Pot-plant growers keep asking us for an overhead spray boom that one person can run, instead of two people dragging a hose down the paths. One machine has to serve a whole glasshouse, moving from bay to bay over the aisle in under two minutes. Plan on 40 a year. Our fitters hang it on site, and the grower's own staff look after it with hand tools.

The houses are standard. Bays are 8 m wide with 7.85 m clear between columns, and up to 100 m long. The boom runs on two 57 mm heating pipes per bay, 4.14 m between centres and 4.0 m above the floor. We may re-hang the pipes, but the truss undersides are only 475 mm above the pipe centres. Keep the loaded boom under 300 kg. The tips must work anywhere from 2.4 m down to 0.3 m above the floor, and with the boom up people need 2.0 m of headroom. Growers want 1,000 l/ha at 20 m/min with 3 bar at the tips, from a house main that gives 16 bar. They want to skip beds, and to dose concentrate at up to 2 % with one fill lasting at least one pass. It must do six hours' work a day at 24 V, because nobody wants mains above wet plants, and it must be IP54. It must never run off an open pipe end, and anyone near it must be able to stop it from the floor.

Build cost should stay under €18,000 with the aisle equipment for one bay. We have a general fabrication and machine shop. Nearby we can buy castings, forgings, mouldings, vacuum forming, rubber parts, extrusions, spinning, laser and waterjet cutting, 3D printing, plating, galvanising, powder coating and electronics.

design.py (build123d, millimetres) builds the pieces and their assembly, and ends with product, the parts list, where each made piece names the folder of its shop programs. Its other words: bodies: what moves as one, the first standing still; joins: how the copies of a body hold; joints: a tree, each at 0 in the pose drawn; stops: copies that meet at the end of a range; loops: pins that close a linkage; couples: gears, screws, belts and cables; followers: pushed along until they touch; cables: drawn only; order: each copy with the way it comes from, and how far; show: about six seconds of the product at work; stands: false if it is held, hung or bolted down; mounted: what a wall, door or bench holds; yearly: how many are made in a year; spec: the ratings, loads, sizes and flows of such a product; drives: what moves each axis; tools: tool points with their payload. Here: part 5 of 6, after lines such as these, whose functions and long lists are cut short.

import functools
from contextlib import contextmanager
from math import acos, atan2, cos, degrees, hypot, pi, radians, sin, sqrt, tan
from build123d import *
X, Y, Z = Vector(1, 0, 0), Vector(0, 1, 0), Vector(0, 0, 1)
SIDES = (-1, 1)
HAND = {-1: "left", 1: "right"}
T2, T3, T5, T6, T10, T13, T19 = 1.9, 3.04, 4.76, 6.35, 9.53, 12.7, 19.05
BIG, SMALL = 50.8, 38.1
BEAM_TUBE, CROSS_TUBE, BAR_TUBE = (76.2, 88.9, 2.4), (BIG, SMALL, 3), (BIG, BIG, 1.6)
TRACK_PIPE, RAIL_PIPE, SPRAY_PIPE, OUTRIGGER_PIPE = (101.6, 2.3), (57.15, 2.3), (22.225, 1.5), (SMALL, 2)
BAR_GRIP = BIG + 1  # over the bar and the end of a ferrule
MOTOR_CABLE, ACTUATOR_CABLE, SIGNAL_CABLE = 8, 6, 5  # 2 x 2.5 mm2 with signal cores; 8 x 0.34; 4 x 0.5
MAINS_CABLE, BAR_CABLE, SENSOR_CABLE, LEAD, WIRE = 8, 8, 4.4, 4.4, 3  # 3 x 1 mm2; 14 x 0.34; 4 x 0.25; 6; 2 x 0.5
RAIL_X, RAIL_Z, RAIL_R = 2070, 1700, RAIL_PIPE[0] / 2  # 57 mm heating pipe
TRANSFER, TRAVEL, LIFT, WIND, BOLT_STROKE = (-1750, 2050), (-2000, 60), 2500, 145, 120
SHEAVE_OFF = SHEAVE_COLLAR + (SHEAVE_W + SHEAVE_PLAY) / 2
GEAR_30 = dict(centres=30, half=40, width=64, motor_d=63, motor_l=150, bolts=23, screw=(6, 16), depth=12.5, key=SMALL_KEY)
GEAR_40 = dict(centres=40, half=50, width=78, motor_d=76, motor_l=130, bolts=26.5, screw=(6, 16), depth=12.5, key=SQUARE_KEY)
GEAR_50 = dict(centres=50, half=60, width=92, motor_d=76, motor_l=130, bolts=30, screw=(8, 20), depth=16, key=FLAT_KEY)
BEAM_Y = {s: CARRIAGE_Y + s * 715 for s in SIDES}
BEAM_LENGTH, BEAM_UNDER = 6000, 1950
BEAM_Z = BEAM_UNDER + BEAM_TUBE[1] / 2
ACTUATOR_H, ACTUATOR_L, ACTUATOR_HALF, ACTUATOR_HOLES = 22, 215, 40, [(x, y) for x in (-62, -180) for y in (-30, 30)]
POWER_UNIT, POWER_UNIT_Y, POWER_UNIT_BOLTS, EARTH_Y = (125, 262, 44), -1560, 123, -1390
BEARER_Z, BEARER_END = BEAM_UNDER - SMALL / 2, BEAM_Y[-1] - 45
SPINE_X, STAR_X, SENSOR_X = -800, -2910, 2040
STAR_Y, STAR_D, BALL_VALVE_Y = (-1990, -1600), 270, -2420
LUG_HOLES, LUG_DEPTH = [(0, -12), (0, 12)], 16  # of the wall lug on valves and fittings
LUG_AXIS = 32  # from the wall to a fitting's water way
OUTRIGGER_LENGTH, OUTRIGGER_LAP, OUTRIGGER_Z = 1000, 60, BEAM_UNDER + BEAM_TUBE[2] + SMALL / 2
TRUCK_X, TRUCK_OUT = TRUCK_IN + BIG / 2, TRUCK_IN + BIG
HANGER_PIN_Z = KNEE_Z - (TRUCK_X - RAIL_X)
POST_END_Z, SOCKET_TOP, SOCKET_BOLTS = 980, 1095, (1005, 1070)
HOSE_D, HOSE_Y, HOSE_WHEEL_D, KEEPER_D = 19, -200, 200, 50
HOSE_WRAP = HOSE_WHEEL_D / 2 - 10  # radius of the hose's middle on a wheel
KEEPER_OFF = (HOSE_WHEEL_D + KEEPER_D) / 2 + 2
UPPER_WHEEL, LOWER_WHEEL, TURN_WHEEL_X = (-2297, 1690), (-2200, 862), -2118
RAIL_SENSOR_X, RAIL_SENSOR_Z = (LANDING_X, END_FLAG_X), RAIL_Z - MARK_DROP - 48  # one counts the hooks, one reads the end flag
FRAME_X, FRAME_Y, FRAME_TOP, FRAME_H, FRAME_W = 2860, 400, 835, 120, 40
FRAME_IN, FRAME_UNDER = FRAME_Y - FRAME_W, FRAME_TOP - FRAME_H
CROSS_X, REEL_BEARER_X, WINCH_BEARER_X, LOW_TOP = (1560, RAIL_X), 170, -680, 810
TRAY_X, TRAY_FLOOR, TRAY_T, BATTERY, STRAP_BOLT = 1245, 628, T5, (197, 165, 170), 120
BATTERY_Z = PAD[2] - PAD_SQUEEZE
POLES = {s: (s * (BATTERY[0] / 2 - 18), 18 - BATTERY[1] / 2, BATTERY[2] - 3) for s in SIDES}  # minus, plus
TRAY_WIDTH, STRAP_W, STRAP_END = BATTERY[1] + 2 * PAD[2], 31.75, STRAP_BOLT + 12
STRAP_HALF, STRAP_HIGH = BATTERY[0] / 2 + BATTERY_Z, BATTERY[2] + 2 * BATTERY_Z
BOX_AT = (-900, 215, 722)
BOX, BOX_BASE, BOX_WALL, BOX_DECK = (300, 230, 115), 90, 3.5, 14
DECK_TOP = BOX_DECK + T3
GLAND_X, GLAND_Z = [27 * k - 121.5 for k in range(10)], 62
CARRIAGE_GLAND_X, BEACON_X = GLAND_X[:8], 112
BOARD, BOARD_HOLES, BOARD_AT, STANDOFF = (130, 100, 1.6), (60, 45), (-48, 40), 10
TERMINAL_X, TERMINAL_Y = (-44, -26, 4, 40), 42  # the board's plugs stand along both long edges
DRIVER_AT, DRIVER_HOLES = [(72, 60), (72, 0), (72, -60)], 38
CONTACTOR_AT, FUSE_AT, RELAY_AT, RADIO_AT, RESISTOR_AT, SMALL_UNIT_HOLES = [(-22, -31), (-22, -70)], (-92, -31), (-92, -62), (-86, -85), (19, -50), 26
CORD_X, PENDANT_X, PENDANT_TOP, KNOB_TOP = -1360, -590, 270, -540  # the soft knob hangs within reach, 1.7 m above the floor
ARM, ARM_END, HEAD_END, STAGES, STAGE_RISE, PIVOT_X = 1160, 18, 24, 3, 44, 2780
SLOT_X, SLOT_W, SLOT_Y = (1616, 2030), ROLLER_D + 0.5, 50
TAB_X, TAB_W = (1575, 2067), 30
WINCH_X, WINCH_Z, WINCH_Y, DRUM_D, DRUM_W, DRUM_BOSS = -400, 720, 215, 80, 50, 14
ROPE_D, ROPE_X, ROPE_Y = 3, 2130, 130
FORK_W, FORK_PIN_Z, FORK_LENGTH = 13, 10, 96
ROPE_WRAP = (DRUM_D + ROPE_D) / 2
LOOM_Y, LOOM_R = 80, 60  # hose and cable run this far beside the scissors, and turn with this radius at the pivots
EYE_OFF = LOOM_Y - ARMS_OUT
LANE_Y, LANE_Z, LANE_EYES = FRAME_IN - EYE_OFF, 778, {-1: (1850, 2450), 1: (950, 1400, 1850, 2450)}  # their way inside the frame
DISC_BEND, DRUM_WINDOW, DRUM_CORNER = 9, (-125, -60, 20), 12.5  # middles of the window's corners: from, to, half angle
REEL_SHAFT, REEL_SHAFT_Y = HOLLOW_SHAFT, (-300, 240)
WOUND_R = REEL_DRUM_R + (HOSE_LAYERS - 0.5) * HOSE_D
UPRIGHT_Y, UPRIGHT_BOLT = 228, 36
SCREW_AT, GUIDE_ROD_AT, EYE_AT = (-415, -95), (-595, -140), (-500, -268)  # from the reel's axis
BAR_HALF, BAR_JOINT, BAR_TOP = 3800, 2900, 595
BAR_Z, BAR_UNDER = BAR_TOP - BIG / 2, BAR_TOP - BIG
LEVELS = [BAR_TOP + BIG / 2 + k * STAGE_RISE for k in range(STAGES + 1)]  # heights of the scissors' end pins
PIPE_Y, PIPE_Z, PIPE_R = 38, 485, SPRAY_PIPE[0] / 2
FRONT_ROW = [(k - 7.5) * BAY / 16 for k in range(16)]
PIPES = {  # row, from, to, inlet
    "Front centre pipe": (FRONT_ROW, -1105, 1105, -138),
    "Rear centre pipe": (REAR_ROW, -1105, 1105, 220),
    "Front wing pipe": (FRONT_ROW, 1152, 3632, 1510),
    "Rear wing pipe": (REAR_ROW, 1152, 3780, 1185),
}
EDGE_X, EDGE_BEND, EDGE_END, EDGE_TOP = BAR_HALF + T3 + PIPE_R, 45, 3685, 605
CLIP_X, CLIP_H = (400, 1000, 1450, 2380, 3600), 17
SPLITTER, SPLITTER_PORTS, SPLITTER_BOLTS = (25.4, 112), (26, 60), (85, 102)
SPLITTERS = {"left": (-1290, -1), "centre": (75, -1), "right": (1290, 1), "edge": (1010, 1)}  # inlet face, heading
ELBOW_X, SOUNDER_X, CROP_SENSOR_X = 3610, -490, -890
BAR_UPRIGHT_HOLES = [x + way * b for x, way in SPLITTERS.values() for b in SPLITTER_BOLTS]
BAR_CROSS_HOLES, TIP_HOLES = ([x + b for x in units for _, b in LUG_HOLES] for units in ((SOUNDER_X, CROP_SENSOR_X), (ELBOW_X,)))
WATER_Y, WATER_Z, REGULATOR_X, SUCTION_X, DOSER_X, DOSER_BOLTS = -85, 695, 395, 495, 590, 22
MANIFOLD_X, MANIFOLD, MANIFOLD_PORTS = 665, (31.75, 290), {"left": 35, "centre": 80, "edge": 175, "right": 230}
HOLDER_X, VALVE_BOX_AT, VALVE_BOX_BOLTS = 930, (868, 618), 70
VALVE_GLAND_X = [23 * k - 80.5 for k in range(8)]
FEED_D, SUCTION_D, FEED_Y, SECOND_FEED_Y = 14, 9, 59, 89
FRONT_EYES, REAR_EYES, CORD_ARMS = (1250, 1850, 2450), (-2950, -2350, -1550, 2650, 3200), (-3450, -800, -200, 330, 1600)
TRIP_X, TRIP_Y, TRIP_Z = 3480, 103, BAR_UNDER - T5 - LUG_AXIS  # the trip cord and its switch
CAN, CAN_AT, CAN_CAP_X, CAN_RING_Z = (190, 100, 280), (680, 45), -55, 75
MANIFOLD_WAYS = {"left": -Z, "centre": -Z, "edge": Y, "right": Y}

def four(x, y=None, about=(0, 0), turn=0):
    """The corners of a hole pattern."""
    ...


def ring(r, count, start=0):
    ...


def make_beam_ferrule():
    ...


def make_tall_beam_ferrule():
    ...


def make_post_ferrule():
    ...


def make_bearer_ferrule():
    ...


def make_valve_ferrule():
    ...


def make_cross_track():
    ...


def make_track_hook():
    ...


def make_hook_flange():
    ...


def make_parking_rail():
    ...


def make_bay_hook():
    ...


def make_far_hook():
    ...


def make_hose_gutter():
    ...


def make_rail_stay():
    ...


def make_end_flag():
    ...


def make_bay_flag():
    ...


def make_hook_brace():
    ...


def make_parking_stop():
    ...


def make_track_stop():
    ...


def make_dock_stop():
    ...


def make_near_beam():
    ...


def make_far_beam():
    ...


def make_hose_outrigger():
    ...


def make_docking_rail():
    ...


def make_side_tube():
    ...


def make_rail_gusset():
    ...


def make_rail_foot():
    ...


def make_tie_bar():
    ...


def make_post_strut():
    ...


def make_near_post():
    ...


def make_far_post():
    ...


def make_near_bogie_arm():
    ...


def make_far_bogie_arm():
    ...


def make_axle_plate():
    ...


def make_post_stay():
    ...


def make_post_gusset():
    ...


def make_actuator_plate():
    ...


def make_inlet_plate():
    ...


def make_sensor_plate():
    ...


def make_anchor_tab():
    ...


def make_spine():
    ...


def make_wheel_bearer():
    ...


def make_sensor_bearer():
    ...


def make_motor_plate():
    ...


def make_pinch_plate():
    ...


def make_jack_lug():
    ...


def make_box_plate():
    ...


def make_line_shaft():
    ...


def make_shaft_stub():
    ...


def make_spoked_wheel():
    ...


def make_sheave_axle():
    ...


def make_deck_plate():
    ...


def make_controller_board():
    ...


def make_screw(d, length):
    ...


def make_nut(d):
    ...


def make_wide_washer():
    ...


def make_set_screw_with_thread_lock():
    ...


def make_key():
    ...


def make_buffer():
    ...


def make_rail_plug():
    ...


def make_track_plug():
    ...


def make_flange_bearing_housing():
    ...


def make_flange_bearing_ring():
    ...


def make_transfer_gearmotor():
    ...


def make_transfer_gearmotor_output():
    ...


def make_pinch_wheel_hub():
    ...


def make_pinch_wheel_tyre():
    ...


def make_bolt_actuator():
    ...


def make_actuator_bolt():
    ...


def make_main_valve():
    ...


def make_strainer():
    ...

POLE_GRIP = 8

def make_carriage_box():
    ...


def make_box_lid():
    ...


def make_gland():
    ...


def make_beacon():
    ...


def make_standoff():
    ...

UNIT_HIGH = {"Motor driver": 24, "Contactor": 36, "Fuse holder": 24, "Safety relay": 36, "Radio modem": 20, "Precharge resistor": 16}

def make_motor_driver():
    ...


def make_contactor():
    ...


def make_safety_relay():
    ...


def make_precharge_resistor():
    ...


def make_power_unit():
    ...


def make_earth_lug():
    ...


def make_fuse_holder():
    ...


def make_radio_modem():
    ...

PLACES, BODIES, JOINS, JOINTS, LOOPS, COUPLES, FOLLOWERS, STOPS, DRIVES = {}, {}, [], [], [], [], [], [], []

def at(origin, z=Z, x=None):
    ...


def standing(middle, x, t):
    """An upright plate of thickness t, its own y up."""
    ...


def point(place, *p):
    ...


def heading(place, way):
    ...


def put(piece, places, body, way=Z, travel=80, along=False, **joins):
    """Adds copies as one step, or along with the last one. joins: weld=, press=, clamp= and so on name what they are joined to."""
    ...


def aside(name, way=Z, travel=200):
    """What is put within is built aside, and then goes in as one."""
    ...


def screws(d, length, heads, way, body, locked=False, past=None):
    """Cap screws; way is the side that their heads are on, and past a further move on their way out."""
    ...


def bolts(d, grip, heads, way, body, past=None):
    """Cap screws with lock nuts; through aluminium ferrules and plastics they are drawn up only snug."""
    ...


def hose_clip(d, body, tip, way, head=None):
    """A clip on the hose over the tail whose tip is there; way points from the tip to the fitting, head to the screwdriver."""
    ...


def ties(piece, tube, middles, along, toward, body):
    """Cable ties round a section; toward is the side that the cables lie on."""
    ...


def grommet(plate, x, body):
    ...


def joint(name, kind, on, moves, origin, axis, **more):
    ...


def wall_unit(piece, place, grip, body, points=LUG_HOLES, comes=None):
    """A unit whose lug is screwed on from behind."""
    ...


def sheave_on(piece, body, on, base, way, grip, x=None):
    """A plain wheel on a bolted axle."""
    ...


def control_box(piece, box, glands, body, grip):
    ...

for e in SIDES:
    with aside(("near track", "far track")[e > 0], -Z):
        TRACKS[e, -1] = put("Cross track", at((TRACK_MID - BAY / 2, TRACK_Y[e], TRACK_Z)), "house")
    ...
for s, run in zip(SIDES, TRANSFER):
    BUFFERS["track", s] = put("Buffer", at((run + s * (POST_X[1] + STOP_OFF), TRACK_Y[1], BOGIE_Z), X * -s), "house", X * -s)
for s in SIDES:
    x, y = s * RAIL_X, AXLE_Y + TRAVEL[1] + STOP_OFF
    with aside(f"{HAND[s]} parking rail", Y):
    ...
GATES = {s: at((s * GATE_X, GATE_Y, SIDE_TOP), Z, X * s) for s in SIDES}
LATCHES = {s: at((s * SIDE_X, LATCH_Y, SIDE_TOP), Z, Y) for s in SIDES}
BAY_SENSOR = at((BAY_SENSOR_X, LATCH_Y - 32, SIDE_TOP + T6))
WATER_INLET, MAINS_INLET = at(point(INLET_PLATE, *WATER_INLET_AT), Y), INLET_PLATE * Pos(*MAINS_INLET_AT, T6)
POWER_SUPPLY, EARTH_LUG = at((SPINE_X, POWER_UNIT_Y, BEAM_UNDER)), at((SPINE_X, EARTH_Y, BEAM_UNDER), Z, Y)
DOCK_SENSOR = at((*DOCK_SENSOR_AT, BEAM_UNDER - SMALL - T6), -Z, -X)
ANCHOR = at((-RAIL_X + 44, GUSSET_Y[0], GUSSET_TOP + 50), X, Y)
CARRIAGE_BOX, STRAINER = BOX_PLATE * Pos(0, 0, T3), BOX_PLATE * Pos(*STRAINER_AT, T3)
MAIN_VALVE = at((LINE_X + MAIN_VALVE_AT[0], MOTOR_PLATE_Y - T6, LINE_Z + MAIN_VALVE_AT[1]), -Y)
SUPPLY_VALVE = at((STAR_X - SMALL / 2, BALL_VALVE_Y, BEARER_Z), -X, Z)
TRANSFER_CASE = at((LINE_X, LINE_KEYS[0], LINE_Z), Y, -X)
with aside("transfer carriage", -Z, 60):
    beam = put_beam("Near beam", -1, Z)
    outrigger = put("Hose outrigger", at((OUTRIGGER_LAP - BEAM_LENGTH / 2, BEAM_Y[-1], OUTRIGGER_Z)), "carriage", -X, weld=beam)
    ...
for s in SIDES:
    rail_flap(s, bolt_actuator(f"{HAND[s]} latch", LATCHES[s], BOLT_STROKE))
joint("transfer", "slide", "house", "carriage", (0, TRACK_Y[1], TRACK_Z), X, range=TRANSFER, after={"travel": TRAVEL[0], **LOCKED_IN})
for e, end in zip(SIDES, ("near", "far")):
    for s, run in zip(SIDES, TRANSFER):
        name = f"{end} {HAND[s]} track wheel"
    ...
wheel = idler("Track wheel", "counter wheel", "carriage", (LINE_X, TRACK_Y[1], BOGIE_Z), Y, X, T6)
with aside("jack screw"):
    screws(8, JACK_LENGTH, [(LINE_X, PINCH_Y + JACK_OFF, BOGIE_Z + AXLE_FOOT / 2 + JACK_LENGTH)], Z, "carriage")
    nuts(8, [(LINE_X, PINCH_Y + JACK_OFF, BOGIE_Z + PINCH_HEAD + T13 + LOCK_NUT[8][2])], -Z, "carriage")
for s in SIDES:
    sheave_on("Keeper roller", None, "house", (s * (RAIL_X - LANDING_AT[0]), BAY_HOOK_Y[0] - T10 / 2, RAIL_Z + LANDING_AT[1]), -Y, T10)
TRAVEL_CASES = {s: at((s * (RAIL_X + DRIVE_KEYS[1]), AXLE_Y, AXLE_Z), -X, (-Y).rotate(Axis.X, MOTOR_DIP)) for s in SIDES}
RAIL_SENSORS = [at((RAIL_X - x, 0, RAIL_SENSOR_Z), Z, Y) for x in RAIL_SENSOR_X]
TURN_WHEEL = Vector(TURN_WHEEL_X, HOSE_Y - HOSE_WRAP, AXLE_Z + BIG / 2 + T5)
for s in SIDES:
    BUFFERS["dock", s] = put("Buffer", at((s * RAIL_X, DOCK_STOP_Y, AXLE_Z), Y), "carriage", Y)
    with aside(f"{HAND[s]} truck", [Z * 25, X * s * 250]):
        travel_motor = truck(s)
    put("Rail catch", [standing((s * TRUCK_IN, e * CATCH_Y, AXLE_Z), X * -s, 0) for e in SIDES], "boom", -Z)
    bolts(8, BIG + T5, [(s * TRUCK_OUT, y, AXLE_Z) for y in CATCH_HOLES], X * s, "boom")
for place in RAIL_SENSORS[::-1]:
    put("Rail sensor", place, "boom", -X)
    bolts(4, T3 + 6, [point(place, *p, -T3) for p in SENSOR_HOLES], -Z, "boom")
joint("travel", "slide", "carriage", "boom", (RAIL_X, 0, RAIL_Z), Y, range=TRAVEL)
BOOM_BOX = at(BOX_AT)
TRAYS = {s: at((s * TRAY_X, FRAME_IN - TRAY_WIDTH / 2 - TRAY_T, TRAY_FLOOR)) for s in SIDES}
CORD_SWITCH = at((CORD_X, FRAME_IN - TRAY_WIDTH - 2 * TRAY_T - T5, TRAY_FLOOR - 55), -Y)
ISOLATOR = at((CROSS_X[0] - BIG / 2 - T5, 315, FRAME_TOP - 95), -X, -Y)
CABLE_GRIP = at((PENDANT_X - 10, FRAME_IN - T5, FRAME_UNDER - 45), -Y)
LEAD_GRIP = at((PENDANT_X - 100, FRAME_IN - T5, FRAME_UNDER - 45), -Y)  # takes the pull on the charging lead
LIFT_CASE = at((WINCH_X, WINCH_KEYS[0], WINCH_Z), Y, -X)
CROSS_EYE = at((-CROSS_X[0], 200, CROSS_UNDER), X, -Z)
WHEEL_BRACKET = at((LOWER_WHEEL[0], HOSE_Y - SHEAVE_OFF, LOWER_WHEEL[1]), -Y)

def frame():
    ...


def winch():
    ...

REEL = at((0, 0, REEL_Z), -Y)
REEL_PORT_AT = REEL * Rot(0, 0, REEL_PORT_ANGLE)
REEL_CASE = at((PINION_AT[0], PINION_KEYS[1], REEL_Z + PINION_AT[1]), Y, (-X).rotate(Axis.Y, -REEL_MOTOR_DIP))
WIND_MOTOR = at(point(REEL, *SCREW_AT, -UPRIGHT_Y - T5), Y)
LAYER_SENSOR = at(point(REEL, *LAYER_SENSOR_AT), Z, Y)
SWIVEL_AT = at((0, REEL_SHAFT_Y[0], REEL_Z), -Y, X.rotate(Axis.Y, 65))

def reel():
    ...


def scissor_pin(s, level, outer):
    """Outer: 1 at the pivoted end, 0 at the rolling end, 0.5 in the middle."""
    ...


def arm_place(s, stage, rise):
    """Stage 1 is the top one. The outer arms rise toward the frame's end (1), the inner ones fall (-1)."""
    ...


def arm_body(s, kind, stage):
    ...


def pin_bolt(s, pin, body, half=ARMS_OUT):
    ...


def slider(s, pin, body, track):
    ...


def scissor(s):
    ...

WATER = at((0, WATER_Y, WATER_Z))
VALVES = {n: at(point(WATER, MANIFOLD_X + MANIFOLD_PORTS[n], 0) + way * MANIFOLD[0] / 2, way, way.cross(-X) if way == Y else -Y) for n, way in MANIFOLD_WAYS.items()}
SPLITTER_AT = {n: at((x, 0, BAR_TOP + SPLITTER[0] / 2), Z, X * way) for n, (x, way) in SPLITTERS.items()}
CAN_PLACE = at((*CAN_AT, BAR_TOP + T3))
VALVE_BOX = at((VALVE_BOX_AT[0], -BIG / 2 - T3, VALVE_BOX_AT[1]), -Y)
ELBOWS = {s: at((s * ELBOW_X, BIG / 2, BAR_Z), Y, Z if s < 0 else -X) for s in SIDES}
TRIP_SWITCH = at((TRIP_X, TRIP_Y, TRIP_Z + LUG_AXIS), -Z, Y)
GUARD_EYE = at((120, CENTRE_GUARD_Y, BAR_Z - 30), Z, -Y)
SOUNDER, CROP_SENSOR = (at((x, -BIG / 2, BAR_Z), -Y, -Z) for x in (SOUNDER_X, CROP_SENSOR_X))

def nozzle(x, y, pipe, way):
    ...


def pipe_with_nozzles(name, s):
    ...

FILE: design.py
def spray_bar():
    b = "bar"
    tube = put("Bar tube", at((0, 0, BAR_Z)), b)
    clips = [Vector(s * x, 0, PIPE_Z) for s in SIDES for x in CLIP_X]
    plate = put("Valve plate", at((0, -BIG / 2, BAR_Z), -Y), b, -Y, weld=tube)
    put("Manifold holder", standing(point(WATER, HOLDER_X + 15, 0), Y, T3), b, -Y, weld=plate)
    put("Bar eye", GUARD_EYE, b, -Y, weld=put("Centre guard", at((0, 0, BAR_Z)), b, -Y, weld=tube))
    holder = put("Can holder", at((*CAN_AT, BAR_TOP)), b, weld=tube)
    put("Can ring", at((*CAN_AT, BAR_TOP + CAN_RING_Z)), b, weld=holder)
    lugs, edges = {s: standing((s * ROPE_X, 0, BAR_Z), Y * s, T3) for s in SIDES}, {}
    put("Bar eye", suction := at((SUCTION_X, -BIG / 2, BAR_Z + 10), Z, -Y), b, -Y, weld=tube)
    tips, rings = {}, [(lugs[1], FEED_Y), (GUARD_EYE, FEED_Y - BIG / 2), (suction, FEED_Y - BIG / 2)]
    for s in SIDES:
        tabs = put("Slot tab", [at((s * x, 0, BAR_TOP)) for x in TAB_X], b, weld=tube)
        for e in SIDES:
            put("Lower slot plate", standing((0, e * (SLOT_Y + T6 / 2), LEVELS[0]), X * s, T6), b, weld=tabs)
            put("Pivot lug", standing((s * PIVOT_X, e * (BIG + T3) / 2, LEVELS[0]), X, T3), b, Y * e, weld=tube)
        put("Rope lug", lugs[s], b, Y * s, weld=tube)
        tip = tips[s] = put("Bar tip", at((0, 0, BAR_Z), Z * s, X * s), b, X * s, weld=tube)
        for x in CLIP_X:
            put("Pipe stem", at((s * x, 0, PIPE_Z + CLIP_H), X, Z), b, -Z, weld=tube if x < BAR_JOINT else tip)
        end = put("Bar end plate", standing((s * (BAR_HALF + T3 / 2), 0, BAR_Z), Y, T3), b, X * s, weld=tip)
        edge = edges[s] = put("Edge pipe", at((s * EDGE_X, -PIPE_Y, PIPE_Z), Z, X * s), b, X * s, weld=end)
        put("End barb", at((s * EDGE_X, -PIPE_Y, EDGE_TOP)), b, weld=edge)
    length_at = lambda x: tube if abs(x) < BAR_JOINT else tips[x / abs(x)]
    for e, places in zip(SIDES, (FRONT_EYES, REAR_EYES)):
        for x in places:
            put("Bar eye", place := standing((x, e * BIG / 2, BAR_Z), Y * e, T3), b, Y * e, weld=length_at(x))
            rings.append((place, FEED_Y - BIG / 2))
    for x in CORD_ARMS:
        put("Cord arm", place := standing((x, 0, BAR_Z), Y, T3), b, Y, weld=length_at(x))
        rings += [(place, FEED_Y), (place, SECOND_FEED_Y)][:1 + (SPLITTERS["left"][0] < x < MANIFOLD_X)]
    put("Switch tab", TRIP_SWITCH * Pos(0, 0, -T5), b, -Z, weld=tips[1])
    for s in SIDES:
        nozzle(s * FRONT_ROW[-1], -PIPE_Y, edges[s], X * -s)
        put("Flush cap", at((s * EDGE_END, -PIPE_Y, PIPE_Z), X * -s), b, X * -s, 22, clamp=edges[s])
        fork = lugs[s] * Pos(ROPE_Y, FORK_PIN_Z, T3 / 2)
        put("Rope fork", fork, b)
        bolts(6, FORK_W, [point(fork, 0, 0, FORK_W / 2)], heading(fork, Z), b)
    for place, x in rings:
        grommet(place, x, b)
    put("Pipe clip", [at(p) for p in clips], b, -Z)
    pipes = {}
    for name, (_, x0, x1, _) in PIPES.items():
        for s in SIDES if "wing" in name else (1,):
            with aside(f"{HAND[s] if 'wing' in name else 'the'} {name.lower()}", -Z):
                pipes[pipe_with_nozzles(name, s)] = sorted((s * x0, s * x1))
    for p in clips:
        put("Pipe clip", at(p, -Z), b, -Z, clamp=[pipe for pipe, (x0, x1) in pipes.items() if x0 < p.X < x1])
    put("Washer M8", [at(p - Z * CLIP_H, -Z) for p in clips], b, -Z)
    screws(8, 50, [p - Z * (CLIP_H + 1.6) for p in clips], -Z, b, locked=True)

    for places, way in ((BAR_UPRIGHT_HOLES, -Z), (BAR_CROSS_HOLES, Y), ([s * x for s in SIDES for x in TIP_HOLES], -Y)):
        put("Bar ferrule", [at(Vector(x, 0, BAR_Z) + way * (BAR_GRIP - BIG + BAR_TUBE[2]) / 2, X, way) for x in places], b, way, BIG + 5)
    with aside("valve group", [X * -20, Y * -200]):
        put("Doser body", WATER * Pos(DOSER_X, 0), b)
        put("Doser bell", WATER * Pos(DOSER_X, 0), b, along=True)
        put("Long nipple", at(point(WATER, REGULATOR_X + 30, 0), X), b, -X)
        put("Filter regulator", WATER * Pos(REGULATOR_X, 0), b, -X)
        put("Short nipple", at(point(WATER, MANIFOLD_X, 0), -X), b, X)
        put("Manifold", WATER * Pos(MANIFOLD_X, 0), b, X)
        put("Manifold plug", at(point(WATER, MANIFOLD_X + MANIFOLD[1], 0), X), b, X)
    screws(6, 16, [(DOSER_X + s * DOSER_BOLTS, -BIG / 2, WATER_Z) for s in SIDES], Y, b)
    for name, place in VALVES.items():
        put("Valve nipple", place, b, MANIFOLD_WAYS[name])
    for name, place in VALVES.items():
        put("Valve body", place, b, MANIFOLD_WAYS[name])
        put("Valve nut", place, b, along=True)
        put("Valve coil", place, b, along=True)
    put("Valve box", VALVE_BOX, b, -Y)
    screws(6, 16, [point(VALVE_BOX, s * VALVE_BOX_BOLTS, 0, -T3) for s in SIDES], Y, b)
    for name, place in SPLITTER_AT.items():
        with aside(f"{name} splitter"):
            put("Splitter", place, b)
            put("Hose tail", at(place.position, heading(place, -X)), b, heading(place, -X))
            put("Hose tail", [place * Pos(x, 0, SPLITTER[0] / 2) for x in SPLITTER_PORTS], b)
        bolts(6, SPLITTER[0] + BAR_GRIP, [point(place, x, 0, SPLITTER[0] / 2) for x in SPLITTER_BOLTS], Z, b)
    wall_unit("Hose elbow", ELBOWS[-1], BAR_GRIP, b)
    wall_unit("Hose elbow", ELBOWS[1], BAR_GRIP, b, [p[::-1] for p in LUG_HOLES])
    wall_unit("Sounder", SOUNDER, BAR_GRIP, b)
    wall_unit("Crop sensor", CROP_SENSOR, BAR_GRIP, b)
    wall_unit("Cord switch", TRIP_SWITCH, T5, b)
    put("Concentrate can", CAN_PLACE, b, rests="Can holder-1")


with aside("boom frame", -Z):
    frame()
    winch()
    sheave_on("Hose wheel", "lower hose wheel", "boom", WHEEL_BRACKET.position, Y, T6)
    sheave_on("Keeper roller", None, "boom", point(WHEEL_BRACKET, 0, -KEEPER_OFF), Y, T6)
    wall_unit("Cord switch", CORD_SWITCH, T5, "boom")
    wall_unit("Cable grip", CABLE_GRIP, T5, "boom")
    wall_unit("Cable grip", LEAD_GRIP, T5, "boom")
    wall_unit("Isolator", ISOLATOR, T5, "boom")
    control_box("Boom box", BOOM_BOX, GLAND_X, "boom", T5)
    for k, tray in enumerate(TRAYS.values(), 1):
        for e in SIDES:
            put("Battery pad", [tray * Pos(0, e * 55), tray * at((0, e * TRAY_WIDTH / 2, 24), Y * -e)], "boom", glue=f"Battery tray-{k}")
        put("Battery", tray * Pos(0, 0, BATTERY_Z), "boom", Z, 200)
        with aside(f"battery strap {k}"):
            strap = put("Battery strap", tray, "boom")
            linings = [at((0, 0, STRAP_HIGH), -Z), *(at((e * STRAP_HALF, 0, STRAP_HIGH / 2), X * -e, Z) for e in SIDES)]
            put("Battery pad", [tray * lining for lining in linings], "boom", Y, glue=strap)
        bolts(6, T2 + TRAY_T, [point(tray, e * STRAP_BOLT, 0, T2) for e in SIDES], Z, "boom")
        poles = {piece: tray * Pos(0, 0, BATTERY_Z) * Pos(POLES[e]) for e, piece in zip(SIDES, ("Pole lug", "Pole fuse"))}
        for piece, pole in poles.items():
            put(piece, pole, "boom")
        screws(6, 16, [point(pole, 0, 0, POLE_GRIP) for pole in poles.values()], Z, "boom")
    with aside("hose reel"):
        reel()
    bolts(8, T5 + SMALL, [(x, y, LOW_TOP - SMALL) for x, y in four(REEL_BEARER_X, UPRIGHT_Y + UPRIGHT_BOLT)], -Z, "boom")
bolts(12, BIG + 2 * T5, [(x, -BIG / 2 - T5, z) for x, z in ((-RAIL_X, HANGER_PIN_Z), *((RAIL_X, z) for z in SOCKET_BOLTS))], -Y, "boom")
for s in SIDES:
    scissor(s)
with aside("spray bar", -Z):
    spray_bar()
for s in SIDES:
    pin_bolt(s, scissor_pin(s, 0, 1), "bar", BIG / 2 + T3)
    LOOPS.append({"between": ["bar", arm_body(s, "inner", STAGES)], "at": tuple(scissor_pin(s, 0, 1)), "axis": tuple(Y)})
    slider(s, scissor_pin(s, 0, 0), arm_body(s, "outer", STAGES), "bar")

SPRAY_TURN, REEL_TURN = degrees(0.8 * LIFT / ROPE_WRAP), degrees(TRAVEL[0] / WOUND_R)

# ---- What hangs on cables
PENDANT = at((PENDANT_X, CABLE_GRIP.position.Y - LUG_AXIS, PENDANT_TOP))
PLUG = at(point(LEAD_GRIP, -10, -100, LUG_AXIS), -Z)
KNOB = at((CORD_X, CORD_SWITCH.position.Y - LUG_AXIS, KNOB_TOP))
for piece, place, neck in (("Charging plug", PLUG, 0), ("Pendant", PENDANT, 30), ("Cord knob", KNOB, 0)):
    put(piece, place, piece.lower(), -Z)
    joint(piece.lower(), "ball", "boom", piece.lower(), point(place, 0, 0, neck), Z, slack=True)


# ======== Hoses, ropes and cables

CABLES = []


def cable(d, *legs, finish="black rubber", r=None):
    """Each leg is a body and corners on it; the corners are rounded."""
    bodies, corners = zip(*[(body, Vector(p)) for body, *points in legs for p in points])
    runs = [b - a for a, b in zip(corners, corners[1:])]
    turns = [0, *(tan(radians(a.get_angle(b)) / 2) for a, b in zip(runs, runs[1:])), 0]
    through = [(bodies[0], corners[0], runs[0])]
    for k in range(1, len(runs)):
        room = min(runs[i].length / (turns[i] + turns[i + 1] + 1e-9) for i in (k - 1, k))
        cut = min(r or 6 * d, room) * turns[k]
        through += [(bodies[k], corners[k] + run.normalized() * cut * side, run) for run, side in zip(runs[k - 1:], SIDES)]
    through.append((bodies[-1], corners[-1], runs[-1]))
    kept = [a for a, b in zip(through, through[1:]) if (b[1] - a[1]).length > 0.5] + through[-1:]
    CABLES.append({"d": d, "finish": finish, "through": [[body, tuple(p), tuple(way.normalized())] for body, p, way in kept]})

def hose(d, *legs, ends=(0, -1), heads=(None, None), **more):
    """A hose whose ends are pushed over their tails and clipped."""
    cable(d, *legs, **more)
    through = CABLES[-1]["through"]
    for k in ends:
        body, tip, way = through[k]
        onto = Vector(way) * (1 if k else -1)
        through.insert(len(through) if k else 0, [body, tuple(Vector(tip) + onto * 22), way])
        hose_clip(d, body, tip, onto, heads[k])


def points(place, *corners):
    return [point(place, *p) for p in corners]


def into(place, end, way, lead=45):
    """The last two corners of a run that ends on a tail or plug which points that way."""
    return [point(place, Vector(end) + way * lead), point(place, Vector(end))]


def out_of(place, end, way, lead=45):
    return into(place, end, way, lead)[::-1]


def arch(a, b, top):
    """A hose from one upright tail to another."""
    return [a, (a.X, a.Y, top), (b.X, b.Y, top), b]


def loom(s):
    """The way down a scissor. It passes from arm to arm in a free loop that crosses the axis of their pivot, so that the lift doesn't change its length."""
    near, far, end = -LOOM_Y, -LOOM_Y - 2 * LOOM_R, ARM / 2
    leg = lambda kind, stage, *corners: (arm_body(s, kind, stage), *points(arm_place(s, stage, 1 if kind == "outer" else -1), *corners))
    return [("boom", (s * (PIVOT_X - 190), -s * LANE_Y, LANE_Z), (s * PIVOT_X, -s * 240, LANE_Z)),
            leg("outer", 1, (end, near, LANE_Z - LEVELS[-1]), (150, near, 17), (70, near, 0), (-end, near, 0)), leg("inner", 2, (-end, far, 0), (end, far, 0)),
            leg("outer", 3, (end, near, 0), (0, near, 0)), leg("inner", 3, (0, far, 0), (end, far, 0)),
            ("bar", *((s * x, s * near, LEVELS[0]) for x in (PIVOT_X, PIVOT_X - 110)))]


# ---- Water: house, ball valve, strainer, main valve, reel, swivel, regulator, doser, four section valves, pipes, nozzles.
# 31 tips take 18 l/min at 3 bar; the hoses lose 9.3 bar and the fittings 2.5 of the spray pump's 16.
# In a bay the turning wheel lays the reel's hose into the gutter along the left rail, and takes it up on the way back; on the carriage it lies on the rail gussets.
def hoses():
    c, b, near, wound = "carriage", "boom", BEAM_Y[-1], OUTRIGGER_PIPE[0] / 2 + HOSE_D
    tails = {s: ((0, s * 64, LUG_AXIS), Y * s, 75) for s in SIDES}
    coil = [(x, near + y, OUTRIGGER_Z + z) for x, (y, z) in zip((-3880, *range(-3820, -3150, 110)), 2 * ring(wound, 6, 60))]
    hose(HOSE_D, (c, *out_of(WATER_INLET, (36, 0, LUG_AXIS), X, 35), *coil, (-3110, near + 90, 1990), (-3110, BALL_VALVE_Y + 139, BEARER_Z), *into(SUPPLY_VALVE, *tails[1])), heads=(Y, None))
    under = BEAM_UNDER - HOSE_D / 2
    hose(HOSE_D, (c, *out_of(SUPPLY_VALVE, *tails[-1]), (-2961, near + 80, 1890), (-2780, near + 40, 1890), (-2550, near + 15, under), (-1250, near + 15, under),
                   (-1130, near + 110, under), (-960, -2250, 2060), *into(STRAINER, *tails[1][:2], 110)))
    hose(HOSE_D, (c, *out_of(STRAINER, *tails[-1][:2], 100), *into(MAIN_VALVE, *tails[-1][:2], 62)))
    hose(HOSE_D, (c, *out_of(MAIN_VALVE, *tails[1][:2], 30), (-465, -2288, 2010), (-570, -2288, 2100), (-900, -2330, 2030), (-1400, -2200, 1750), (-1800, -2170, 1735),
                   (-1890, -2380, 1825), (-1994, -2680, 1865), *into(ANCHOR, (0, 36, LUG_AXIS), Y, 76)), heads=(None, X), r=900)
    x, z, low = TURN_WHEEL_X + HOSE_WRAP, TURN_WHEEL.Z + SHEAVE_OFF, LOWER_WHEEL[1] - HOSE_WRAP
    fall = (Vector(LOWER_WHEEL) - Vector(UPPER_WHEEL)).normalized()
    wrap = [Vector(UPPER_WHEEL) + (fall.cross(Z) - fall * 1.3) * HOSE_WRAP, Vector(LOWER_WHEEL) + (fall.cross(Z) - Y) * (HOSE_WRAP / (1 + fall.X))]
    hose(HOSE_D, (c, *out_of(ANCHOR, (36, 0, LUG_AXIS), X, 30), (x + 6, -2620, 1725), (x + 6, -2570, 1725)),
          (b, (x, -440, z - 6), (x, -370, z), (x, HOSE_Y, z), (-2190, HOSE_Y, z), *((p.X, HOSE_Y, p.Y) for p in wrap), (50 - CROSS_X[0], HOSE_Y, low)),
          ("level wind", *points(REEL, (EYE_AT[0] - 70, EYE_AT[1]), (-90, EYE_AT[1]))), ends=[0], heads=[X], r=HOSE_WRAP)
    cable(HOSE_D, ("reel", *points(REEL_PORT_AT, (REEL_SHAFT[0] / 2 + 10, 0), (140, 0), (100, -150, -DRUM_WINDOW[0] - 10), (-5, -185, -DRUM_WINDOW[0]))), r=72)
    over, riser = FRAME_TOP + HOSE_D / 2 + 1, point(GUARD_EYE, FEED_Y - BIG / 2, 0)
    hose(HOSE_D, (b, *out_of(SWIVEL_AT, (84, 0, 40), X, 150), (330, -365, over), (520, -365, over), (680, -LANE_Y, over - 5), (860, -LANE_Y, LANE_Z)), *loom(1),
          ("bar", (2540, -FEED_Y, BAR_Z), (1190, -FEED_Y, BAR_Z), (1050, -125, 540), (760, -150, 470), (420, riser.Y, 395), (riser.X, riser.Y, 430), (riser.X, riser.Y, WATER_Z),
           *into(WATER, (REGULATOR_X - 54, 0, 0), -X, 70)))

    # The suction hose rises in front of the can, so that the lift rope behind it lies outside its loop
    x, y = SUCTION_X, -FEED_Y
    hose(SUCTION_D, ("bar", *out_of(WATER, (DOSER_X, 0, -154), -Z, 45), (x, y - 12, WATER_Z - 199), (x, y, BAR_UNDER), (x, y, 800), (x + 25, CAN_AT[1], 930), *into(CAN_PLACE, (CAN_CAP_X, 0, CAN[2]), Z, 52)), ends=[0])

    outlet = {n: point(place, 0, 0, 92) for n, place in VALVES.items()}
    inlet = {n: into(place, (-30, 0, 0), -X, 55) for n, place in SPLITTER_AT.items()}
    ports = {n: points(place, *((x, 0, SPLITTER[0] / 2 + 30) for x in SPLITTER_PORTS)) for n, place in SPLITTER_AT.items()}
    under, behind = PIPE_Z + 38, FEED_Y
    feeds = {"left": [(700, WATER_Y, under), (640, SECOND_FEED_Y, under), (480, SECOND_FEED_Y, BAR_Z), (-1000, SECOND_FEED_Y, BAR_Z), (-1110, behind - 12, BAR_TOP + 13)],
             "centre": [(745, WATER_Y, under), (700, 110, under), (570, 110, under), (450, 110, BAR_TOP + 20), (330, 0, BAR_TOP + 13)],
             "edge": [(840, 75, WATER_Z), (840, 75, BAR_TOP)], "right": [(895, 75, WATER_Z), (1110, 50, BAR_TOP + 13)]}
    for name, corners in feeds.items():
        hose(FEED_D, ("bar", outlet[name], *corners, *inlet[name]))
    for name, s, kind in (("left", -1, "wing"), ("centre", 1, "centre"), ("right", 1, "wing")):
        for start, row, y in zip(ports[name], ("Rear", "Front"), (PIPE_Y, -PIPE_Y)):
            hose(FEED_D, ("bar", *arch(start, Vector(s * PIPES[f"{row} {kind} pipe"][3], y, PIPE_Z + PIPE_R + 32), 735)), heads=(None, Y * y))
    for s, start in zip(SIDES, ports["edge"]):
        elbow = point(ELBOWS[s], 0, 0, LUG_AXIS)
        hose(FEED_D, ("bar", *arch(start, Vector(start.X, 105, BAR_Z), 705), (start.X + s * 200, behind, BAR_Z), elbow - X * s * 36), heads=(None, Y))
        hose(FEED_D, ("bar", *arch(elbow + Z * 36, Vector(s * EDGE_X, -PIPE_Y, EDGE_TOP + 32), 795)), heads=(Y, None), r=110)


def ropes():
    """Stainless wire rope, 7 x 19; the right one leaves the top of its drum and the left one the bottom."""
    for s in SIDES:
        x, y = s * ROPE_X, s * ROPE_Y
        cable(ROPE_D, ("boom", (WINCH_X, y, WINCH_Z + s * ROPE_WRAP), (x, y, WINCH_Z + ROPE_WRAP + 1 - s), (x, y, WINCH_Z)), finish="stainless steel", r=ROPE_WRAP)
        cable(ROPE_D, ("boom", (x, y, WINCH_Z)), ("bar", (x, y, BAR_Z + FORK_PIN_Z + FORK_LENGTH)), finish="stainless steel")


# ---- Electrics
def terminal(unit, spot, x=0, y=0):
    return Vector(spot[0] + x, spot[1] + y, DECK_TOP + UNIT_HIGH[unit])


def driver(k, x, y=-16):
    return terminal("Motor driver", DRIVER_AT[k], x, y)


def fuse(x, y):
    return terminal("Fuse holder", FUSE_AT, x, y)


def relay(x, y=0):
    return terminal("Safety relay", RELAY_AT, x, y)


def board_plug(k, edge):
    return Vector(BOARD_AT[0] + TERMINAL_X[k], BOARD_AT[1] + edge * TERMINAL_Y, DECK_TOP + STANDOFF + BOARD[2])


def through_gland(box, k, end, lead=40, off=0):
    """From a terminal out of the box."""
    x, wall = GLAND_X[k] + off, -BOX[1] / 2
    high = GLAND_Z + (6 if end.Y < -40 else 14 + 9 * (k % 2))
    return points(box, (end,), (end.X, end.Y, high), (x, wall + 14, GLAND_Z), (x, wall - 25 - lead, GLAND_Z))


def box_wiring(box, body):
    def link(d, a, b, top, finish="black rubber"):
        cable(d, (body, *(point(box, Vector(p)) for p in arch(a, b, top))), finish=finish)

    first, second = (functools.partial(terminal, "Contactor", spot) for spot in CONTACTOR_AT)
    link(LEAD, fuse(12, 0), first(-12, 0), 72, "red rubber")
    link(LEAD, first(12, 0), second(-12, 0), 80, "red rubber")
    for s in SIDES:
        link(WIRE, second(s * 12, -13), terminal("Precharge resistor", RESISTOR_AT, 0, -s * 12), 68 - 4 * s, "red rubber")
    link(WIRE, fuse(0, 11), board_plug(0, -1), 60, "red rubber")
    link(WIRE, board_plug(1, -1), second(0, 11), 90)
    link(WIRE, board_plug(3, 1), driver(0, 0, 18), 62, "grey rubber")
    link(SIGNAL_CABLE, board_plug(3, -1) + X * 7, terminal("Radio modem", RADIO_AT, 12), 88, "grey rubber")
    stop_cores = [(board_plug(2, -1) - X * 9, relay(4, 5), 100), (board_plug(3, -1) - X * 7, relay(9, 5), 106)] * (body == "boom")
    for a, b, top in ((board_plug(0, 1), relay(-14, 5), 98), (terminal("Radio modem", RADIO_AT, -4, -4), relay(-14, -5), 76), (first(-8, -11), relay(14, 5), 74), (second(-8, 11), relay(14, -5), 70), *stop_cores):
        link(SENSOR_CABLE, a, b, top, "yellow rubber")
    for k in range(len(DRIVER_AT)):
        link(LEAD, second(12, 9 - 7 * k), driver(k, -24, 6), 96, "red rubber")
        link(LEAD, fuse(-13, 10 - 5 * k), driver(k, -24, 16), 104)
        if k:
            link(WIRE, driver(k - 1, 22, 18), driver(k, 12, 18), 56, "grey rubber")
    if body == "boom":
        link(WIRE, board_plug(1, 1) + X * 4, board_plug(2, 1), 56, "grey rubber")


def along_rail(d, lane, x0, x1):
    """A run on top of the frame's rear rail; lane counts from its inner edge."""
    return [(x, FRAME_IN + lane, FRAME_TOP + z) for x, z in ((x0, 30), (x0 + 110, d / 2), (x1 - 110, d / 2), (x1, 30))]


def boom_wiring():
    b, low = "boom", LOW_TOP - SMALL - 6
    gland = functools.partial(through_gland, BOOM_BOX)
    box_wiring(BOOM_BOX, b)
    pole = lambda s, e: into(TRAYS[s], Vector(POLES[e]) + Vector(0, -20, BATTERY_Z + 5), -Y, 35)
    cable(LEAD, (b, *gland(1, fuse(-6, -10), 28, -LEAD / 2), (-1080, 55, 800), (-1200, 150, 800), *pole(-1, -1)))
    cable(LEAD, (b, *gland(1, fuse(2, -10), 75, LEAD / 2), (-1076, 0, 815), *along_rail(LEAD, 8, -1076, 1430), (1430, 180, 800), *into(ISOLATOR, (30, 18, LUG_AXIS), X, 105)), finish="red rubber")
    cable(LEAD, (b, *out_of(ISOLATOR, (30, -8, LUG_AXIS), X, 80), *pole(1, 1)), finish="red rubber")
    cable(LEAD, (b, *pole(-1, 1)[::-1], (-1100, 152, 815), *along_rail(LEAD, 3.5, -1100, 1090), (1090, 152, 815), *pole(1, -1)), finish="red rubber")
    cable(SENSOR_CABLE, (b, *gland(0, relay(-4, -5), 35, -SENSOR_CABLE / 2), (-1150, 60, 740), *into(CORD_SWITCH, (0, 30, LUG_AXIS), Y, 130)))
    cable(SENSOR_CABLE, (b, *gland(0, board_plug(1, 1), 60, SENSOR_CABLE / 2), (-1064, 15, 815), *along_rail(SENSOR_CABLE, 12.5, -1064, 2100), (2100, 90, 900),
                         *((TRUCK_X - 10, (BIG + SENSOR_CABLE) / 2, z) for z in (1150, 1520)), (2120, 70, RAIL_SENSOR_Z + 22), *into(RAIL_SENSORS[1], (16, 0, 22), X, 54)))
    cable(SENSOR_CABLE, (b, point(RAIL_SENSORS[1], 0, 15, 22), point(RAIL_SENSORS[0], 0, -15, 22)))
    for body, grip, k, end, x, tip in (("charging plug", LEAD_GRIP, 2, fuse(12, -10), -10, PLUG.position),
                                       ("pendant", CABLE_GRIP, 4, board_plug(3, -1), 10, point(PENDANT, 0, 0, 30))):
        way = gland(k, end, 42)
        cable(7, (b, *way, way[-1] - Z * 78, (x - 735, 120, 706), *points(grip, (x, 70, LUG_AXIS), (x, -80, LUG_AXIS))), (body, tip))
    cable(4, (b, point(CORD_SWITCH, 0, -63, LUG_AXIS)), ("cord knob", KNOB.position))
    plug = lambda case, size, lead=50: into(case, (size["half"] + 12 + size["motor_l"], -size["centres"], 0), X, lead)
    ring_at, back = point(CROSS_EYE, EYE_OFF, 0), (BIG + MOTOR_CABLE) / 2
    leftward = lambda y: [(ring_at.X + 80, ring_at.Y + y, ring_at.Z), (ring_at.X - 80, ring_at.Y + y, ring_at.Z), *((x - LANE_EYES[-1][0], LANE_Y + y, LANE_Z) for x in (80, -300))]
    up_left = [(-940, 10, low - 8), (-1100, 30, low - 8), *leftward(4.5), (-2150, 330, 880), (-2102, 50, 1080), (-2102, 40, 1180), (-TRUCK_X, 40, 1260), (-TRUCK_X, back, 1320)]
    # The running hose sweeps over the front of the box, so the motor cables that go to the right dip under it and rise beside the box
    gap = BOX_AT[0] + BOX[0] / 2 + 10
    beside_box = lambda front, z, rise, top, lane, x: [(gap, front, z), (gap, rise, z), (gap, rise, top), (gap, FRAME_IN + lane, top), *along_rail(MOTOR_CABLE, lane, gap, x)[1:]]
    up_right = [(-845, 20, 728), *beside_box(20, 728, 320, 853, 27.5, 2115), (2115, 90, 900), (TRUCK_X, 42, 1090), (TRUCK_X, back, 1170)]
    for s, k, way in ((-1, 5, up_left), (1, 6, up_right)):
        cable(MOTOR_CABLE, (b, *gland(k, driver(0, s * 14), 55), *way, (s * TRUCK_X, back, 1600), *plug(TRAVEL_CASES[s], GEAR_30, 110)))
        ties("Tube tie", f"{HAND[s].title()} hanger-1", [(s * TRUCK_X, 0, z) for z in (1360, 1490)], Z * s, Y, b)
    cable(MOTOR_CABLE, (b, *gland(7, driver(2, 0, 10), 42), (-775, 30, low - 10), (-725, 70, low - 10), (-725, 320, low - 10), (-725, 345, 870), *into(WIND_MOTOR, (0, 0, 74), Z, 60)))
    cable(MOTOR_CABLE, (b, *gland(8, driver(1, 6), 110), *plug(LIFT_CASE, GEAR_50, 150)))
    side, middle = REEL_BEARER_X + back, LOW_TOP - SMALL / 2
    cable(MOTOR_CABLE, (b, *gland(9, driver(1, 22), 65), *beside_box(10, 740, 305, 865, 19, side), (side, 270, middle), (side, -120, middle), *plug(REEL_CASE, GEAR_30, 130)))
    ties("Cross tie", "Reel bearer-2", [(REEL_BEARER_X, y, middle) for y in (-70, 120)], -Y, X, b)
    ties("Rail tie", "Frame side-1", [(x, FRAME_Y - FRAME_W / 2, FRAME_TOP - FRAME_H / 2) for x in (-770, -480, -20, 440, 900, 1480, 1930)], -X, Z, b)
    cable(SIGNAL_CABLE, (b, *out_of(WIND_MOTOR, (-21, 0, 65), -X, 90), (-560, 250, 1090), (-600, 230, 1100)), ("level wind", *into(LAYER_SENSOR, (0, 15, 22), Y, 90)))

    glands = [out_of(VALVE_BOX, (x, -67, 36), -Y, 32) for x in VALVE_GLAND_X]
    under = BAR_UNDER - BAR_CABLE / 2
    cable(BAR_CABLE, (b, *gland(3, board_plug(2, -1), 45), (-990, 12, low + 4), (-1100, 12, low + 4), *leftward(-4.5)), *loom(-1),
          ("bar", (-2600, 85, 525), (-2500, 17, under), (820, 17, under), *glands[4][::-1]))
    cable(SIGNAL_CABLE, ("bar", *glands[7], (1000, -18, under), (TRIP_X + 60, -18, under), *into(TRIP_SWITCH, (0, 30, LUG_AXIS), Y, 55)))
    cable(ROPE_D, ("bar", point(TRIP_SWITCH, 0, -63, LUG_AXIS), (CORD_ARMS[0], TRIP_Y, TRIP_Z)), finish="red rubber")  # the trip cord comes down with the bar; it is tied to the last arm
    ties("Tube tie", "Bar tube-1", [(x, 0, BAR_Z) for x in (-2250, -1750, -1150, -650, -100, 450, 1150, 1750, 2300, 2850)], -X, -Z, "bar")
    for k, name in ((0, "left"), (1, "centre"), (5, "edge"), (6, "right")):
        x = glands[k][0].X
        cable(SIGNAL_CABLE, ("bar", *glands[k], *([(x, 36, PIPE_Z + 34), (x + 14 * (k - 5), 40, 730)] if k > 1 else []), *into(VALVES[name], (35, 0, 86), Z, 33 if k > 1 else 74)))
    cable(SIGNAL_CABLE, ("bar", *glands[2], (780, -21, under), (SOUNDER_X + 40, -21, under), *into(SOUNDER, (18, 0, 35), X, 28)))
    cable(SIGNAL_CABLE, ("bar", *glands[3], (800, -14, under), (CROP_SENSOR_X + 120, -14, under), *into(CROP_SENSOR, (30, 20, 37), Y, 35)))


def carriage_wiring():
    c, near, half = "carriage", BEAM_Y[-1], BEAM_TUBE[0] / 2
    gland = functools.partial(through_gland, CARRIAGE_BOX)
    box_wiring(CARRIAGE_BOX, c)
    under, hung, end_face = BEAM_UNDER - MAINS_CABLE / 2, OUTRIGGER_Z - (SMALL + MAINS_CABLE) / 2, POWER_UNIT[1] / 2 - 17
    cable(MAINS_CABLE, (c, *out_of(POWER_SUPPLY, (10, -end_face, 25), -Y, 50), *((SPINE_X, y, BEAM_UNDER + MAINS_CABLE / 2) for y in (-1800, -2600)), (-850, -2625, 1956), (-920, -2680, 1925), (-1000, near - 15, under),
                        (-2700, near - 15, under), (-2860, near - 20, 1900), (-2960, near - 20, 1900), (-3080, near, hung), (-3330, near, hung), (-3500, near, 1905), (-3680, near, hung),
                        (-3790, near, hung), *into(MAINS_INLET, (54, 20, LUG_AXIS), X, 50)))
    cable(WIRE, (c, *out_of(POWER_SUPPLY, (45, end_face, 15), Y, 25), *into(EARTH_LUG, (0, -20, 2.5), -Y, 25)), finish="green rubber")
    way = gland(1, fuse(-2, -10), 60)
    cable(MOTOR_CABLE, (c, *way, (SPINE_X + 45, way[-1].Y, way[-1].Z), *into(POWER_SUPPLY, (45, -end_face, 25), -Y, 80)))
    cable(MOTOR_CABLE, (c, *gland(7, driver(0, 14), 62), (-970, -2000, 1735), (-990, -2200, 1800),
                        *into(TRANSFER_CASE, (GEAR_40["half"] + 12 + GEAR_40["motor_l"], -GEAR_40["centres"], 0), X, 70)))
    cable(SIGNAL_CABLE, (c, *gland(2, board_plug(2, -1), 85), (-790, -1900, 1690), (-650, -2420, 1770), *into(MAIN_VALVE, (0, 0, LUG_AXIS + 60), Z, 60)))
    cable(WIRE, (c, *points(CARRIAGE_BOX, (end := board_plug(2, -1) + X * 7,), (end.X, end.Y, 90), (BEACON_X, -80, GLAND_Z), (BEACON_X, 8 - BOX[1] / 2, GLAND_Z))))
    tail_of = lambda place: into(place, (-ACTUATOR_L, 0, T6 + ACTUATOR_H), -X, 70)
    r = ACTUATOR_CABLE / 2
    for s, k, run in ((-1, 5, [(-850, -2605, 1955), (-930, -2665, 1930), (-1020, near - 4, BEAM_UNDER - r), (-1470, near - 4, BEAM_UNDER - r), (-1560, near - 4, 1880)]),
                      (1, 6, [(-700, near + half + r, BEAM_Z), (1480, near + half + r, BEAM_Z)])):
        way = gland(k, driver(2, s * 14, 16), 40)
        over = [(SPINE_X + 35, way[-1].Y, z) for z in (way[-1].Z, BEAM_UNDER + 40)]
        cable(ACTUATOR_CABLE, (c, *way, *over, *((SPINE_X + s * 8, y, BEAM_UNDER + r) for y in (-2150, -2590)), *run, *tail_of(GATES[s])))
    side = SENSOR_X - (SMALL + SENSOR_CABLE) / 2
    to_dock = [(side, -1560, BEARER_Z), (side, -2500, BEARER_Z), (side, -2645, 1890)]
    runs = ((ACTUATOR_CABLE, 3, 0, driver(1, -14), -1, [(-1600, -1350, 1820), (-1780, -1100, 1775), *tail_of(LATCHES[-1])]),
            (ACTUATOR_CABLE, 4, 0, driver(1, 14), 1, [(1600, -1350, 1820), (1780, -1100, 1775), *tail_of(LATCHES[1])]),
            (SENSOR_CABLE, 0, -1, board_plug(1, 1), 1, [(1615, -1350, 1830), (1760, -980, 1785), *into(BAY_SENSOR, (0, -15, 22), -Y, 70)]),
            (SENSOR_CABLE, 0, 1, board_plug(2, 1), 1, [*to_dock, *into(DOCK_SENSOR, (0, -15, 22), -Y, 70)]))
    for n, (d, k, off, end, s, last) in enumerate(runs):
        x, face, z = SPINE_X - 110 + 8 * n, BEAM_Y[1] - half - d / 2, BEAM_Z - 18 + 8 * n
        cable(d, (c, *gland(k, end, 25 + 3 * k, off * d / 2), (x, -1600, 1740), (x, face - 40, z), (x + s * 60, face, z), (s * (1510 + 10 * n), face, z), *last))
    ties("Outrigger tie", "Hose outrigger-1", [(x, near, OUTRIGGER_Z) for x in (-3735, -3270)], X, Y, c)
    ties("Beam tie", "Near beam-1", [(x, near, BEAM_Z) for x in (-2480, -2100, -1700, -1350)], -X, -Z, c)
    ties("Loom tie", "Near beam-1", [(x, near, BEAM_Z) for x in (-600, 50, 750, 1400)], X, Y, c)
    ties("Loom tie", "Far beam-1", [(x, BEAM_Y[1], BEAM_Z) for x in (-1400, -600, 50, 750, 1400)], X, -Y, c)
    ties("Spine tie", "Spine-1", [(SPINE_X, y, BEARER_Z) for y in (-2200, -2540)], Y, Z, c)
    ties("Spine tie", "Sensor bearer-1", [(SENSOR_X, y, BEARER_Z) for y in (-1620, -2030, -2440)], Y, -X, c)


hoses()
ropes()
boom_wiring()
carriage_wiring()

# ---- All is raised from the pendant's zero to that of the pull cord's knob
RISE = 80 - KNOB_TOP  # the knob is 80 high


def raised(p):
    return tuple(Vector(p) + Z * RISE)


for copies in PLACES.values():
    copies[:] = [Pos(0, 0, RISE) * place for place in copies]
for link in JOINTS + LOOPS:
    link["at"] = raised(link["at"])
for run in CABLES:
    for spot in run["through"]:
        spot[1] = raised(spot[1])

if __name__ == "__main__":
    assembly = Compound(children=[
        *[place * make_cross_track() for place in PLACES["Cross track"]],  # Cross track
        *[place * make_track_hook() for place in PLACES["Track hook"]],  # Track hook
        *[place * make_hook_flange() for place in PLACES["Hook flange"]],  # Hook flange
        *[place * make_track_plug() for place in PLACES["Track plug"]],  # Track plug
        *[place * make_track_stop() for place in PLACES["Track stop"]],  # Track stop
        *[place * make_buffer() for place in PLACES["Buffer"]],  # Buffer
        *[place * make_parking_rail() for place in PLACES["Parking rail"]],  # Parking rail
        *[place * make_parking_stop() for place in PLACES["Parking stop"]],  # Parking stop
        *[place * make_rail_stay() for place in PLACES["Rail stay"]],  # Rail stay
        *[place * make_bay_hook() for place in PLACES["Bay hook"]],  # Bay hook
        *[place * make_hook_brace() for place in PLACES["Hook brace"]],  # Hook brace
        *[place * make_far_hook() for place in PLACES["Far hook"]],  # Far hook
        *[place * make_hose_gutter() for place in PLACES["Hose gutter"]],  # Hose gutter
        *[place * make_rail_plug() for place in PLACES["Rail plug"]],  # Rail plug
        *[place * make_end_flag() for place in PLACES["End flag"]],  # End flag
        *[place * make_bay_flag() for place in PLACES["Bay flag"]],  # Bay flag
        *[place * make_near_beam() for place in PLACES["Near beam"]],  # Near beam
        *[place * make_beam_ferrule() for place in PLACES["Beam ferrule"]],  # Beam ferrule
        *[place * make_tall_beam_ferrule() for place in PLACES["Tall beam ferrule"]],  # Tall beam ferrule
        *[place * make_hose_outrigger() for place in PLACES["Hose outrigger"]],  # Hose outrigger
        *[place * make_inlet_plate() for place in PLACES["Inlet plate"]],  # Inlet plate
        *[place * make_side_tube() for place in PLACES["Side tube"]],  # Side tube
        *[place * make_rail_gusset() for place in PLACES["Rail gusset"]],  # Rail gusset
        *[place * make_docking_rail() for place in PLACES["Docking rail"]],  # Docking rail
        *[place * make_dock_stop() for place in PLACES["Dock stop"]],  # Dock stop
        *[place * make_rail_foot() for place in PLACES["Rail foot"]],  # Rail foot
        *[place * make_tie_bar() for place in PLACES["Tie bar"]],  # Tie bar
        *[place * make_post_strut() for place in PLACES["Post strut"]],  # Post strut
        *[place * make_near_post() for place in PLACES["Near post"]],  # Near post
        *[place * make_post_ferrule() for place in PLACES["Post ferrule"]],  # Post ferrule
        *[place * make_post_stay() for place in PLACES["Post stay"]],  # Post stay
        *[place * make_near_bogie_arm() for place in PLACES["Near bogie arm"]],  # Near bogie arm
        *[place * make_axle_plate() for place in PLACES["Axle plate"]],  # Axle plate
        *[place * make_far_post() for place in PLACES["Far post"]],  # Far post
        *[place * make_far_bogie_arm() for place in PLACES["Far bogie arm"]],  # Far bogie arm
        *[place * make_post_gusset() for place in PLACES["Post gusset"]],  # Post gusset
        *[place * make_actuator_plate() for place in PLACES["Actuator plate"]],  # Actuator plate
        *[place * make_anchor_tab() for place in PLACES["Anchor tab"]],  # Anchor tab
        *[place * make_bolt_actuator() for place in PLACES["Bolt actuator"]],  # Bolt actuator
        *[place * make_actuator_bolt() for place in PLACES["Actuator bolt"]],  # Actuator bolt
        *[place * make_screw(6, 12) for place in PLACES["Screw M6x12 with thread lock"]],  # Screw M6x12 with thread lock
        *[place * make_sensor_plate() for place in PLACES["Sensor plate"]],  # Sensor plate
        *[place * make_far_beam() for place in PLACES["Far beam"]],  # Far beam
        *[place * make_screw(10, 140) for place in PLACES["Screw M10x140"]],  # Screw M10x140
        *[place * make_nut(10) for place in PLACES["Lock nut M10"]],  # Lock nut M10
        *[place * make_screw(10, 100) for place in PLACES["Screw M10x100"]],  # Screw M10x100
        *[place * make_spine() for place in PLACES["Spine"]],  # Spine
        *[place * make_bearer_ferrule() for place in PLACES["Bearer ferrule"]],  # Bearer ferrule
        *[place * make_valve_ferrule() for place in PLACES["Valve ferrule"]],  # Valve ferrule
        *[place * make_motor_plate() for place in PLACES["Motor plate"]],  # Motor plate
        *[place * make_pinch_plate() for place in PLACES["Pinch plate"]],  # Pinch plate
        *[place * make_jack_lug() for place in PLACES["Jack lug"]],  # Jack lug
        *[place * make_box_plate() for place in PLACES["Box plate"]],  # Box plate
        *[place * make_flange_bearing_housing() for place in PLACES["Flange bearing housing"]],  # Flange bearing housing
        *[place * make_flange_bearing_ring() for place in PLACES["Flange bearing ring"]],  # Flange bearing ring

        *[place * make_screw(10, 30) for place in PLACES["Screw M10x30"]],  # Screw M10x30
        *[place * make_line_shaft() for place in PLACES["Line shaft"]],  # Line shaft
        *[place * make_shaft_stub() for place in PLACES["Shaft stub"]],  # Shaft stub
        *[place * make_set_screw_with_thread_lock() for place in PLACES["Set screw with thread lock"]],  # Set screw with thread lock
        *[place * make_key() for place in PLACES["Key"]],  # Key
        *[place * make_transfer_gearmotor() for place in PLACES["Transfer gearmotor"]],  # Transfer gearmotor
        *[place * make_transfer_gearmotor_output() for place in PLACES["Transfer gearmotor output"]],  # Transfer gearmotor output
        *[place * make_screw(6, 16) for place in PLACES["Screw M6x16 with thread lock"]],  # Screw M6x16 with thread lock
        *[place * make_pinch_wheel_hub() for place in PLACES["Pinch wheel hub"]],  # Pinch wheel hub
        *[place * make_pinch_wheel_tyre() for place in PLACES["Pinch wheel tyre"]],  # Pinch wheel tyre
        *[place * make_carriage_box() for place in PLACES["Carriage box"]],  # Carriage box
        *[place * make_deck_plate() for place in PLACES["Deck plate"]],  # Deck plate
        *[place * make_screw(4, 12) for place in PLACES["Screw M4x12"]],  # Screw M4x12
        *[place * make_standoff() for place in PLACES["Standoff"]],  # Standoff
        *[place * make_controller_board() for place in PLACES["Controller board"]],  # Controller board
        *[place * make_screw(3, 8) for place in PLACES["Screw M3x8"]],  # Screw M3x8
        *[place * make_motor_driver() for place in PLACES["Motor driver"]],  # Motor driver
        *[place * make_contactor() for place in PLACES["Contactor"]],  # Contactor
        *[place * make_fuse_holder() for place in PLACES["Fuse holder"]],  # Fuse holder
        *[place * make_safety_relay() for place in PLACES["Safety relay"]],  # Safety relay
        *[place * make_radio_modem() for place in PLACES["Radio modem"]],  # Radio modem
        *[place * make_precharge_resistor() for place in PLACES["Precharge resistor"]],  # Precharge resistor
        *[place * make_gland() for place in PLACES["Gland"]],  # Gland
        *[place * make_box_lid() for place in PLACES["Box lid"]],  # Box lid
        *[place * make_screw(4, 25) for place in PLACES["Screw M4x25"]],  # Screw M4x25
        *[place * make_screw(6, 12) for place in PLACES["Screw M6x12"]],  # Screw M6x12
        *[place * make_beacon() for place in PLACES["Beacon"]],  # Beacon
        *[place * make_strainer() for place in PLACES["Strainer"]],  # Strainer
        *[place * make_main_valve() for place in PLACES["Main valve"]],  # Main valve
        *[place * make_screw(6, 20) for place in PLACES["Screw M6x20 with thread lock"]],  # Screw M6x20 with thread lock
        *[place * make_power_unit() for place in PLACES["Power unit"]],  # Power unit
        *[place * make_screw(6, 50) for place in PLACES["Screw M6x50"]],  # Screw M6x50
        *[place * make_nut(6) for place in PLACES["Lock nut M6"]],  # Lock nut M6
        *[place * make_earth_lug() for place in PLACES["Earth lug"]],  # Earth lug
        *[place * make_wheel_bearer() for place in PLACES["Wheel bearer"]],  # Wheel bearer
        *[place * make_sensor_bearer() for place in PLACES["Sensor bearer"]],  # Sensor bearer
        *[place * make_sheave_axle() for place in PLACES["Sheave axle"]],  # Sheave axle
        *[place * make_spoked_wheel() for place in PLACES["Spoked wheel"]],  # Spoked wheel
        *[place * make_wide_washer() for place in PLACES["Wide washer"]],  # Wide washer
        *[place * make_screw(10, 90) for place in PLACES["Screw M10x90"]],  # Screw M10x90
